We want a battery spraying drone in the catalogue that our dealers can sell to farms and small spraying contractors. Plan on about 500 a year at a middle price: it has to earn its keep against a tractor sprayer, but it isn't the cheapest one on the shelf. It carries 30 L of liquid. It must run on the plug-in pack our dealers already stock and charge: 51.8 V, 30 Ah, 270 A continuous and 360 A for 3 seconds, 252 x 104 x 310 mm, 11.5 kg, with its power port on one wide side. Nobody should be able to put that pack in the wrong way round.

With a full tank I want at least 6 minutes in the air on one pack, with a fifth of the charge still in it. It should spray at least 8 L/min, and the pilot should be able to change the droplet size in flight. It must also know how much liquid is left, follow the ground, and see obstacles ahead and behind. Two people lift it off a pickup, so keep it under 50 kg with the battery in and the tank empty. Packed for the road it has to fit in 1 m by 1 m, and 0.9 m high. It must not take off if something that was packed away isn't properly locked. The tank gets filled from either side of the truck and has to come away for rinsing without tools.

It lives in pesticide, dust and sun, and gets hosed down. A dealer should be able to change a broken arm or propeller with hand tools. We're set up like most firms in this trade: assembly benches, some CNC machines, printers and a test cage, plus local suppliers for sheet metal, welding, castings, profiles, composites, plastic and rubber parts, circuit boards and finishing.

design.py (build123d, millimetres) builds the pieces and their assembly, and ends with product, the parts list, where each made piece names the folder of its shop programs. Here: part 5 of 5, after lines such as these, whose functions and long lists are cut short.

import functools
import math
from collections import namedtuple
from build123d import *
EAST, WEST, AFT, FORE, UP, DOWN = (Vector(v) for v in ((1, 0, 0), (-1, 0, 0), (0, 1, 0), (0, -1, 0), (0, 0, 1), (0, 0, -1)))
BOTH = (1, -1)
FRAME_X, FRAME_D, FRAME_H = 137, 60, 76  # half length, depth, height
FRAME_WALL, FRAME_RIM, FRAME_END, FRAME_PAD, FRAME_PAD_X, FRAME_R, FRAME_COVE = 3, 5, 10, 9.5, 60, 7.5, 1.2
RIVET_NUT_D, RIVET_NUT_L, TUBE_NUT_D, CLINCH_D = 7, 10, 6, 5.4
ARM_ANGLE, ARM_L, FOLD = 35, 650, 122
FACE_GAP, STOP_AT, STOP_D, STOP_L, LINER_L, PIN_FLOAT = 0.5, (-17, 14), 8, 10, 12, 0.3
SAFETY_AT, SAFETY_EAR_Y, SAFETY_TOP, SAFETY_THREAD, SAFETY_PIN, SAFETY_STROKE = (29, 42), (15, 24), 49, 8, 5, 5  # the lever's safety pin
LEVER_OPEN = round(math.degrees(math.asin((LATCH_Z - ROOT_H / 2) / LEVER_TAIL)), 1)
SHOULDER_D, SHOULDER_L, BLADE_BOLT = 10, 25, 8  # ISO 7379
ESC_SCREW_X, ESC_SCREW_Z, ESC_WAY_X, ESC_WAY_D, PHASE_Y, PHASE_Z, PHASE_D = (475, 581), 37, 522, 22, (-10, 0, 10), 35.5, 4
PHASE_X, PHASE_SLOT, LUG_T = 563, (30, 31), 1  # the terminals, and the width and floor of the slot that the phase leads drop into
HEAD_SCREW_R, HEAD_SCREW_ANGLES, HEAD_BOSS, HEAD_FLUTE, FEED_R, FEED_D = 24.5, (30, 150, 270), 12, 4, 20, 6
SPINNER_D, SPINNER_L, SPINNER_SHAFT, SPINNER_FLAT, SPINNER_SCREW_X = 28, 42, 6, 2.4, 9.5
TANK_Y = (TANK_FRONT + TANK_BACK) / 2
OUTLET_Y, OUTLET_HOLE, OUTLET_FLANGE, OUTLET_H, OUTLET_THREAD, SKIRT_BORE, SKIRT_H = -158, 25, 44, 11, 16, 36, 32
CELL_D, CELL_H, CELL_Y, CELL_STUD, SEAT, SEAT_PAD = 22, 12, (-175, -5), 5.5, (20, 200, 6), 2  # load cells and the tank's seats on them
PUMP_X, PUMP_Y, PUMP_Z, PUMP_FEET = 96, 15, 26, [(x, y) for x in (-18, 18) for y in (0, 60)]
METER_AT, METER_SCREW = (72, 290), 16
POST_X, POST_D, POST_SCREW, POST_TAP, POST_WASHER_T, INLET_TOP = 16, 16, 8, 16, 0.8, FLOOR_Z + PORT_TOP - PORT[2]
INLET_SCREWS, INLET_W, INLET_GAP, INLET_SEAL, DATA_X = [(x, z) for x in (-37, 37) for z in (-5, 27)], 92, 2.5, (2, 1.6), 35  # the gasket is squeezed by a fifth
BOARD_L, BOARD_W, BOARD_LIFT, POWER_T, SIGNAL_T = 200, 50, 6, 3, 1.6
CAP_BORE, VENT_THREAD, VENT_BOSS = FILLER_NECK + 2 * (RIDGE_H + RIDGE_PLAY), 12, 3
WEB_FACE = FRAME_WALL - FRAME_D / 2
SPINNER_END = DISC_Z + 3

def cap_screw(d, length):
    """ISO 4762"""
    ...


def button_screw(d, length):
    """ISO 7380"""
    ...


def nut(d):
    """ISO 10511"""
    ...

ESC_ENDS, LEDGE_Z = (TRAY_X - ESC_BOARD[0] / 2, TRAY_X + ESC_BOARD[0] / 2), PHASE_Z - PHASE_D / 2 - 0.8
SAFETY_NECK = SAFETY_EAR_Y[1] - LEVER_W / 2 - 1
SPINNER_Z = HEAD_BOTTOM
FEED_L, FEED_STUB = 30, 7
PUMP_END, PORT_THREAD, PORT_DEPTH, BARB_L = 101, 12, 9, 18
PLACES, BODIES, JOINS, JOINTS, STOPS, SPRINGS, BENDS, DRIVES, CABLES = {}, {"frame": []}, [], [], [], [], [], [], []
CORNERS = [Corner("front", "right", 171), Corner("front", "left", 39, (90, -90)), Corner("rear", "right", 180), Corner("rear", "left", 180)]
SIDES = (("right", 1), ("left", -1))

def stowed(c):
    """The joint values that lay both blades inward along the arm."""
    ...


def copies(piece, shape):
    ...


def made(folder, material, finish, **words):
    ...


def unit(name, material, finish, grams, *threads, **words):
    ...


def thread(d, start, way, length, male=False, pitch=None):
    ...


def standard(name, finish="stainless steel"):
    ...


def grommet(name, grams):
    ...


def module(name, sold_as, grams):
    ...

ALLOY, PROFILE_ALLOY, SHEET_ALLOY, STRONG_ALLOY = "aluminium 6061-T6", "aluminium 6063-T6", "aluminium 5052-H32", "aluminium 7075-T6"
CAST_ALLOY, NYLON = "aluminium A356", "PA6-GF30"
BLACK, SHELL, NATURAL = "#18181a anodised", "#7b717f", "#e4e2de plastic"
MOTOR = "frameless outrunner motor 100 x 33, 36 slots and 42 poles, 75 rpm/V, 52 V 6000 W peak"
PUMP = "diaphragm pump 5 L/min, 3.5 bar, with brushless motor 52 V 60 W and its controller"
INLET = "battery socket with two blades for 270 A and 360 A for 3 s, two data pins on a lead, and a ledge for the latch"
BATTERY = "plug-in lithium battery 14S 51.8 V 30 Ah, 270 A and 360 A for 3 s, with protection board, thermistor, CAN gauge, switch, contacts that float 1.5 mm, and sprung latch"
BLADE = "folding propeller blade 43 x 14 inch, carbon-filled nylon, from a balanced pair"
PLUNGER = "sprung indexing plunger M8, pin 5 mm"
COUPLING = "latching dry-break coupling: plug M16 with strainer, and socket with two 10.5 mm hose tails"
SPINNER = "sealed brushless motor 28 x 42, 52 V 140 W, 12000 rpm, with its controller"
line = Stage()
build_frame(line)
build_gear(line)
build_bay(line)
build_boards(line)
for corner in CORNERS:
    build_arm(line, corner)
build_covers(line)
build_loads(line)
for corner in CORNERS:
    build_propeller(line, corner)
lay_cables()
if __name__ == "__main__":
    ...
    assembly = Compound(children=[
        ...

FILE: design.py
        *copies("Camera bolt", button_screw(4, 12)),  # Camera bolt
        *copies("Nose screw", button_screw(4, 8)),  # Nose screw
        *copies("Tail screw", cap_screw(4, 10)),  # Tail screw
        *copies("Lock nut M3", nut(3)),  # Lock nut M3
        *copies("Lock nut M4", nut(4)),  # Lock nut M4
        *copies("Lock nut M5", nut(5)),  # Lock nut M5
        *copies("Lock nut M8", nut(8)),  # Lock nut M8
    ])

    def spinning(turns):
        return {**{c.rotor: 360 * turns for c in CORNERS}, **{f"{side} {what}": 720 * turns for side, _ in SIDES for what in ("disc", "pump")}}

    spread = {f"{c.name} blade {k + 1}": -fold for c in CORNERS for k, fold in enumerate(c.blades) if fold}
    stow = {joint: value + 1440 * joint.endswith("rotor") for c in CORNERS for joint, value in stowed(c).items()}

    product = {
        "name": "Agricultural spraying drone, 30 L",
        "yearly": 500,
        "pieces": {
            "End frame": made("end_frame", CAST_ALLOY, "#18181a paint"),
            "Front frame": made("front_frame", CAST_ALLOY, "#18181a paint"),
            "Beam right": made("beam_right", ALLOY, BLACK),
            "Beam left": made("beam_left", ALLOY, BLACK),
            "Corner spacer": made("corner_spacer", ALLOY, "aluminium"),
            "Cradle right": made("cradle_right", SHEET_ALLOY, BLACK),
            "Cradle left": made("cradle_left", SHEET_ALLOY, BLACK),
            "Bay side": made("bay_side", SHEET_ALLOY, BLACK),
            "Bay floor": made("bay_floor", SHEET_ALLOY, BLACK),
            "Shelf": made("shelf", SHEET_ALLOY, BLACK),
            "Tank guide": made("tank_guide", NYLON, "black plastic"),
            "Battery guide": made("battery_guide", NYLON, "black plastic"),
            "Bay mouth": made("bay_mouth", NYLON, "black plastic"),
            "Front post": made("front_post", ALLOY, BLACK),
            "Rear post": made("rear_post", ALLOY, BLACK),
            "Leg socket": made("leg_socket", ALLOY, BLACK),
            "Leg hoop right": made("hoop_right", PROFILE_ALLOY, BLACK),
            "Leg hoop left": made("hoop_left", PROFILE_ALLOY, BLACK),
            "Skid pad": made("skid_pad", "rubber EPDM", "black rubber"),
            "Front brace": made("front_brace", PROFILE_ALLOY, BLACK),
            "Rear brace": made("rear_brace", PROFILE_ALLOY, BLACK),
            "Brace knee right": made("knee_right", NYLON, "black plastic"),
            "Brace knee left": made("knee_left", NYLON, "black plastic"),
            "Knee cap": made("knee_cap", NYLON, "black plastic"),
            "Nose": made("nose", "ASA", f"{SHELL} plastic"),
            "Tail cover": made("tail_cover", "ASA", f"{SHELL} plastic"),
            "Front lid": made("front_lid", "ASA", "black plastic"),
            "Cover gasket": made("cover_gasket", "foam", "black rubber"),
            "Inlet gasket": made("inlet_gasket", "rubber EPDM", "black rubber"),
            "Phase grommet": made("phase_grommet", "rubber EPDM", "black rubber"),
            "Antenna cap": made("antenna_cap", "ASA", f"{SHELL} plastic"),
            "Controller cradle": made("esc_cradle", NYLON, "black plastic"),
            "Camera housing": made("camera_housing", "ASA", "black plastic"),
            "Camera lid": made("camera_lid", "ASA", "black plastic"),
            "Power board": made("power_board", "FR4", "black plastic"),
            "Signal board": made("signal_board", "FR4", "green plastic"),
            "Tank": made("tank", "HDPE", NATURAL),
            "Filler cap": made("filler_cap", "PP", "#2a2b2d plastic"),
            "Cap gasket": made("cap_gasket", "rubber NBR", "black rubber"),
            "Outlet boss": made("outlet_boss", "HDPE", NATURAL),
            "Gauge pad": made("gauge_pad", "HDPE", NATURAL),
            "Fork A": made("fork_a", ALLOY, BLACK, threads=[thread(STOP_D, (-FACE_GAP, STOP_AT[0], STOP_AT[1]), WEST, STOP_L + 2)]),
            "Fork B": made("fork_b", ALLOY, BLACK, threads=[thread(STOP_D, (-FACE_GAP, -STOP_AT[0], STOP_AT[1]), WEST, STOP_L + 2)]),
            "Sleeve A": made("sleeve_a", ALLOY, BLACK),
            "Sleeve B": made("sleeve_b", ALLOY, BLACK),
            "Arm tube A": made("arm_tube_a", ALLOY, BLACK),
            "Arm tube B": made("arm_tube_b", ALLOY, BLACK),
            "Tank seat": made("tank_seat", ALLOY, BLACK),
            "Seat pad": made("seat_pad", "rubber EPDM", "black rubber"),
            "Lock lever": made("lock_lever", STRONG_ALLOY, BLACK),
            "Pivot pin": made("pivot_pin", "alloy steel 42CrMo4", "nickel"),
            "Lever spring": made("lever_spring", "stainless steel 304", "stainless steel"),
            "Motor saddle": made("motor_saddle", PROFILE_ALLOY, BLACK),
            "Motor clamp": made("motor_clamp", PROFILE_ALLOY, BLACK),
            "Controller lid": made("esc_housing", PROFILE_ALLOY, BLACK),
            "Motor carrier": made("motor_carrier", ALLOY, BLACK),
            "Motor bell": made("motor_bell", ALLOY, BLACK),
            "Blade holder": made("blade_holder", ALLOY, BLACK),
            "Blade strap": made("blade_strap", ALLOY, BLACK),
            "Outer spacer": made("outer_spacer", ALLOY, "aluminium"),
            "Inner spacer": made("inner_spacer", ALLOY, "aluminium"),
            "Motor shaft": made("motor_shaft", "stainless steel 303", "stainless steel"),
            "Motor guard": made("motor_guard", NYLON, "black plastic"),
            "Rod guard": made("rod_guard", NYLON, "black plastic"),
            "Atomiser housing": made("atomiser_housing", NYLON, "black plastic"),
            "Atomiser disc": made("atomiser_disc", NYLON, "black plastic"),
            "Spray rod": made("spray_rod", PROFILE_ALLOY, BLACK),
            "Atomiser plate": made("atomiser_plate", SHEET_ALLOY, BLACK),
            "Stator": unit(MOTOR, "copper", "copper", 840),
            "Magnet ring": unit(MOTOR, "steel", "#1b1b1d paint", 420),
            "Blade CCW": unit(f"{BLADE}, CCW", "PA6 with 30% carbon fibre", "#2b2a2c plastic", 200),
            "Blade CW": unit(f"{BLADE}, CW", "PA6 with 30% carbon fibre", "#2b2a2c plastic", 200),
            "Bearing outer ring": standard("BEARING 6902"),
            "Bearing inner ring": standard("BEARING 6902"),
            "Motor controller": unit("potted sensorless motor controller 14S, 80 A continuous, 120 A peak, limited to 115 A, with opto-isolated throttle input, supply leads, three M4 terminals and 12 V lamp output", "epoxy", "#1f3a2a plastic", 130,
                                     *(thread(4, (PHASE_X, y, LEDGE_Z), DOWN, 6) for y in PHASE_Y)),
            "Arm lamp": unit("navigation lamp 12 V 2 W for a 45 mm tube", "PC", "#d9d4d0 plastic", 30),
            "Heat pad": unit("soft self-adhesive thermal gap pad 76 x 44 x 1.5, 3 W/m K", "silicone", "grey rubber", 12),
            "Phase lug": unit("crimp ring lug M4, 6 mm2", "copper", "tin", 1.6),
            "Safety body": unit(PLUNGER, "stainless steel", "stainless steel", 7, thread(SAFETY_THREAD, (0, 0, 0), DOWN, SAFETY_NECK, True)),
            "Safety pin": unit(PLUNGER, "stainless steel", "black plastic", 6),
            "Park clip": unit("coated spring clip 16 x 1.4 for tubes of 45 mm, 60 N to pull out", "stainless spring steel 301", "black paint", 25, flexible=True),
            "Aerial": unit("sealed 2.4 GHz dipole antenna 10 x 110 with coax lead", "ABS", "black plastic", 14),
            "Aerial clip": unit("stand-off clip, 10 mm on a 28 mm tube", "PA6", "black plastic", 3),
            "Arm sensor": unit("potted Hall sensor 6 x 20, 5 V, set to come on at 80 mT and go off at 60 mT", "PBT", "black plastic", 3),
            "Sensor magnet": standard("MAGNET 6x3"),
            "Pivot bush": unit("flanged PTFE-lined bronze-backed bush 10 x 12 x 12", "bronze", "bronze", 4),
            "Blade bush": unit("plain bronze bush 10 x 13 x 12", "bronze", "bronze", 5.5),
            "Blade washer": unit("glass-filled PTFE washer 10.2 x 32 x 1", "PTFE", "white plastic", 1.6),
            "Blade spring": standard("DIN137 M10"),
            "Bolt washer": standard("ISO7089 M8"),
            "Shaft washer": unit("heavy washer DIN 7349 M6", "stainless steel", "stainless steel", 4.6),
            "Atomiser motor": unit(SPINNER, "aluminium", "black paint", 95, *(thread(3, (s * SPINNER_SCREW_X, 0, 0), UP, 6) for s in BOTH)),
            "Atomiser shaft": unit(SPINNER, "stainless steel", "stainless steel", 10, thread(3, (0, 0, SPINNER_END - SPINNER_Z), UP, 7)),
            "Feed valve": unit("anti-drip check valve 0.5 bar, M6 with a 6 mm hose barb", "stainless steel", "stainless steel", 10, thread(FEED_D, (0, 0, 0), DOWN, FEED_STUB, True)),
            "Feed nut": standard("ISO4035 M6"),
            "Outlet seal": unit("ORING 16x2", "rubber FKM", "black rubber", 0.3),
            "Plug seal": unit("ORING 11.2x1.8", "rubber FKM", "black rubber", 0.2, flexible=True),
            "Way liner": unit("ribbed cable liner bush for a 24 mm hole", "PA6", "black plastic", 1.4),
            "Stop screw": standard("ISO4026 M8x10"),
            "Clinch nut": standard("CLINCH M4"),
            "Tube nut": unit("flush blind rivet nut M4", "stainless steel", "stainless steel", 1.1, thread(4, (0, 0, 0), DOWN, RIVET_NUT_L)),
            "Post washer": unit("conical safety washer M8, 8.4 x 13 x 0.8", "stainless steel", "stainless steel", 0.5),
            "Hose clip": unit("hose clip, 8 mm on a 45 mm tube", "PA6", "black plastic", 3),
            "Pump": unit(PUMP, "PA6", "#1c2029 plastic", 335, *(thread(4, (x, y, 0), UP, 8) for x, y in PUMP_FEET), *(thread(PORT_THREAD, (s * PUMP_Z, 0, PUMP_Z), WEST * s, PORT_DEPTH + 3) for s in BOTH)),
            "Pump shaft": unit(PUMP, "stainless steel", "stainless steel", 53),
            "Suction barb": unit("hose barb 10.5 mm, M12 with its seal", "PP", "black plastic", 2, thread(PORT_THREAD, (0, 0, 0), DOWN, PORT_DEPTH, True)),
            "Delivery barb": unit("hose barb 6.5 mm, M12 with its seal", "PP", "black plastic", 2, thread(PORT_THREAD, (0, 0, 0), DOWN, PORT_DEPTH, True)),
            "Manifold": unit(COUPLING, "PP", "black plastic", 25),
            "Outlet valve": unit(COUPLING, "PP", "black plastic", 8, thread(OUTLET_THREAD, (0, 0, 0), UP, 12, True)),
            "Flow meter": unit("turbine flow meter 0.3 to 6 L/min, 5 V, with 6.5 mm barbs", "acetal", "black plastic", 40, *(thread(3, (0, s * METER_SCREW, 0), UP, 7) for s in BOTH)),
            "Filler basket": unit("filler strainer basket 79 mm, 50 mesh", "PP", "white plastic", 18),
            "Cap vent": unit("air inlet valve M12 with its seal, 15 L/min at 10 mbar", "PA6", "grey plastic", 2, thread(VENT_THREAD, (0, 0, 0), DOWN, 6, True)),
            "Load cell": unit("in-line load cell 100 kg, 5 V, two M5 studs", "stainless steel", "stainless steel", 28, thread(5, (0, 0, 0), DOWN, 10, True), thread(5, (0, 0, CELL_H), UP, CELL_STUD, True)),
            "Battery": unit(BATTERY, "aluminium", "#8d8b88 paint", 11485),
            "Battery latch": unit(BATTERY, "PA6", "black plastic", 15),
            "Battery inlet": unit(INLET, "PA6", "black plastic", 130, *(thread(5, (x, -FRAME_D / 2 - INLET_SEAL[1], z), FORE, 10) for x, z in INLET_SCREWS)),
            "Inlet contact": unit(INLET, "copper", "copper", 104, thread(POST_SCREW, (0, WEB_FACE + BOARD_LIFT, 0), FORE, POST_TAP)),
            "Inlet pin": unit(INLET, "brass", "gold", 1.4),
            "Drop bush": unit("ribbed cable bush, hole 16 mm", "PA6", "black plastic", 0.6),
            "Beam bush": unit("ribbed cable bush, hole 22 mm, for 2 mm walls", "PA6", "black plastic", 0.4),
            "Tube bush": unit("ribbed cable bush, hole 22 mm, 7 mm long", "PA6", "black plastic", 0.8),
            "Corner grommet": grommet("Corner grommet", 5),
            "Trunk grommet": grommet("Trunk grommet", 6),
            "Floor grommet": grommet("Floor grommet", 2),
            "Web grommet": grommet("Web grommet", 1.2),
            "Tail grommet": grommet("Tail grommet", 1),
            "Lid grommet": grommet("Lid grommet", 5),
            "Radar": unit("24 GHz radar 12 V 2 W, CAN", "PC", "#45494b plastic", 110),
            "Antenna": unit("active satellite patch antenna 20 x 20 with coax lead", "ceramic", "#c9b79a plastic", 9),
            "Camera": unit("camera module 12 V 2 W, 20 mm", "aluminium", "black plastic", 15),
            "Head lamp": unit("LED lamp 12 V 3 W, 20 mm", "PC", "white plastic", 10),
            "Flight controller": module("Flight controller", "sealed flight controller with inertial sensors, compass, barometer, satellite receiver and two supply inputs, 5 V 4 W", 110),
            "Radio": module("Radio", "sealed radio and video link 2.4 GHz with two antenna sockets, 12 V 5 W", 50),
            "Spray controller": module("Spray controller", "sealed spray controller with load-cell amplifier and CAN, 12 V 1 W", 50),
            "Beam plug": unit("ribbed end plug for box tube 60 x 25", "LDPE", "black plastic", 5),
            "Rivet nut": unit("flush blind rivet nut M5", "stainless steel", "stainless steel", 1.5, thread(5, (0, 0, 0), DOWN, RIVET_NUT_L)),
            "Board spacer": unit("hexagon spacer M3 x 6, male and female", "brass", "brass", 1.2, thread(3, (0, 0, 0), DOWN, FRAME_WALL, True), thread(3, (0, 0, BOARD_LIFT), DOWN, 5)),
            "Gauge insert": standard("INSERT M3x4", "brass"),
            "Latch pin": unit("hardened dowel pin ISO 8734 6 x 28", "stainless steel 420", "stainless steel", 6),
            "Corner dowel": standard("ISO2338 6x40"),
            "Pod dowel": standard("ISO2338 6x10"),
            "Pivot clip": standard("DIN6799 8"),
            "Corner bolt": standard("ISO4762 M6x50"),
            "Socket screw": standard("ISO4762 M6x20"),
            "Leg bolt": standard("ISO7380 M5x45"),
            "Brace screw": standard("TAPPING 3.5x9.5"),
            "Knee screw": standard("TAPPING 4.2x19"),
            "Panel screw": standard("ISO7380 M5x10"),
            "Rail screw": standard("ISO7380 M5x12"),
            "Park screw": standard("ISO7380 M6x12"),
            "Phase screw": standard("ISO7380 M4x6"),
            "Guide screw": standard("TAPPING 3.5x13"),
            "Unit screw": standard("ISO7380 M3x8"),
            "Pump screw": standard("ISO7380 M4x8"),
            "Ground radar screw": standard("ISO7380 M3x25"),
            "Floor bolt": standard("ISO7380 M5x12"),
            "Inlet screw": standard("ISO7380 M5x12"),
            "Board screw": standard("ISO7380 M3x6"),
            "Post screw": standard("ISO4762 M8x16"),
            "Shelf screw": standard("ISO7380 M6x12"),
            "Shaft screw": standard("ISO7380 M6x12"),
            "Carrier screw": standard("ISO4762 M4x12"),
            "Spinner screw": standard("ISO7380 M3x6"),
            "Atomiser screw": standard("TAPPING 2.9x9.5"),
            "Disc screw": standard("ISO7380 M3x8"),
            "Tube bolt": standard("ISO7380 M5x60"),
            "Cradle screw": standard("ISO7380 M4x12"),
            "Lid screw": standard("TAPPING 2.9x9.5"),
            "Clamp screw": standard("ISO4762 M5x20"),
            "Guard screw": standard("ISO4762 M4x12"),
            "Rod bolt": standard("ISO7380 M4x35"),
            "Blade bolt": unit("shoulder screw ISO 7379 10 x 25, M8", "stainless steel", "stainless steel", 30, thread(BLADE_BOLT, (0, 0, -SHOULDER_L), DOWN, 13, True)),
            "Holder screw": standard("ISO4762 M4x35"),
            "Radar screw": standard("TAPPING 2.9x25"),
            "Camera bolt": standard("ISO7380 M4x12"),
            "Nose screw": standard("ISO7380 M4x8"),
            "Tail screw": standard("ISO4762 M4x10"),
            "Lock nut M3": standard("ISO10511 M3"),
            "Lock nut M4": standard("ISO10511 M4"),
            "Lock nut M5": standard("ISO10511 M5"),
            "Lock nut M8": standard("ISO10511 M8"),
        },
        # Machine screws that have no lock nut or safety washer go in with thread locker, which also seals those that reach into the frames; only those of the rotors, motors and stops are listed under joins
        "bodies": BODIES, "joins": JOINS, "joints": JOINTS, "stops": STOPS, "springs": SPRINGS, "bends": BENDS, "drives": DRIVES,
        "tools": [{"on": "Tank-1", "at": [0, TANK_Y, 470], "payload_kg": 30}],
        "balances": True,
        # Rails: 51.8 V from the battery, 210 A in a full hover and 360 A at most, through the inlet's posts onto the power board. The battery's button cuts it; the radio disarms the motors.
        #   Each trunk cable takes a 2 A fused feed to two 1 A converters on the signal board. Right: 5 V for the flight controller (0.8 A); 12 V for radio, spray controller, camera and front radar (0.83 A).
        #   Left: a second 5 V for the flight controller; 12 V for head lamps, rear and ground radar (0.93 A), and from it 5 V for arm sensors, flow meters and load cells (0.1 A).
        # Battery state: charge, current and temperature over CAN, through the inlet's two pins and the power board; its voltage also through a divider to the flight controller.
        # Rotor motors: three 4 mm phase wires each, on lugs, from the controller on their arm, which is limited to 115 A and feeds the arm's lamp. Each controller has two 6 mm2 silicone cores to M5 terminals
        #   of the power board, and a 4 mm lead for its throttle and the arm's lock sensor. Lugs and plugs pass every way singly, and the split grommets close round the leads afterwards.
        #   The throttle input is opto-isolated, so that this lead's ground carries none of the motor's current.
        # Pumps (5 mm cable) and atomiser motors (4 mm): 51.8 V and a speed signal from the power board, fused, into their own controllers. No axis has a brake or an encoder.
        # Rear arms' signal leads, flow meters, rear and ground radar: sockets of the power board, and on through the trunk cables to the signal board.
        # Front arms' signal leads, load cells, front radar, camera, head lamps, radio, spray controller and flight controller: sockets of the signal board.
        # Coax: both satellite antennas to the flight controller, both aerials to the radio.
        # Liquid: tank, outlet valve, manifold, hose 14 x 10, pump, hose 8 x 6, flow meter, hose 8 x 6 along the rear arm, anti-drip valve, disc. Plugs, supply lugs and hose clamps aren't drawn
        "cables": CABLES,
        "order": line.steps,
        "show": [
            {"move": spread, "seconds": 0.6},
            {"move": spinning(4), "seconds": 3.5, "steady": True},
            {"move": stow, "seconds": 0.8},
            {"move": {f"{c.name} safety": SAFETY_STROKE for c in CORNERS}, "seconds": 0.2},
            {"move": {f"{c.name} lever": LEVER_OPEN for c in CORNERS}, "seconds": 0.3},
            {"move": {c.arm: FOLD for c in CORNERS if c.end == "front"}, "seconds": 0.9},
            {"move": {c.arm: FOLD for c in CORNERS if c.end == "rear"}, "seconds": 0.9},
        ],
        "carries": [{"on": ["Tank-1"], "newtons": 300}],
        "spec": {"grams": 40000, "volts": 51.8, "watts": 10900, "loads": [{"on": "Motor saddle-1", "newtons": 365, "way": UP}]},  # a rotor at full thrust, in a gust
    }
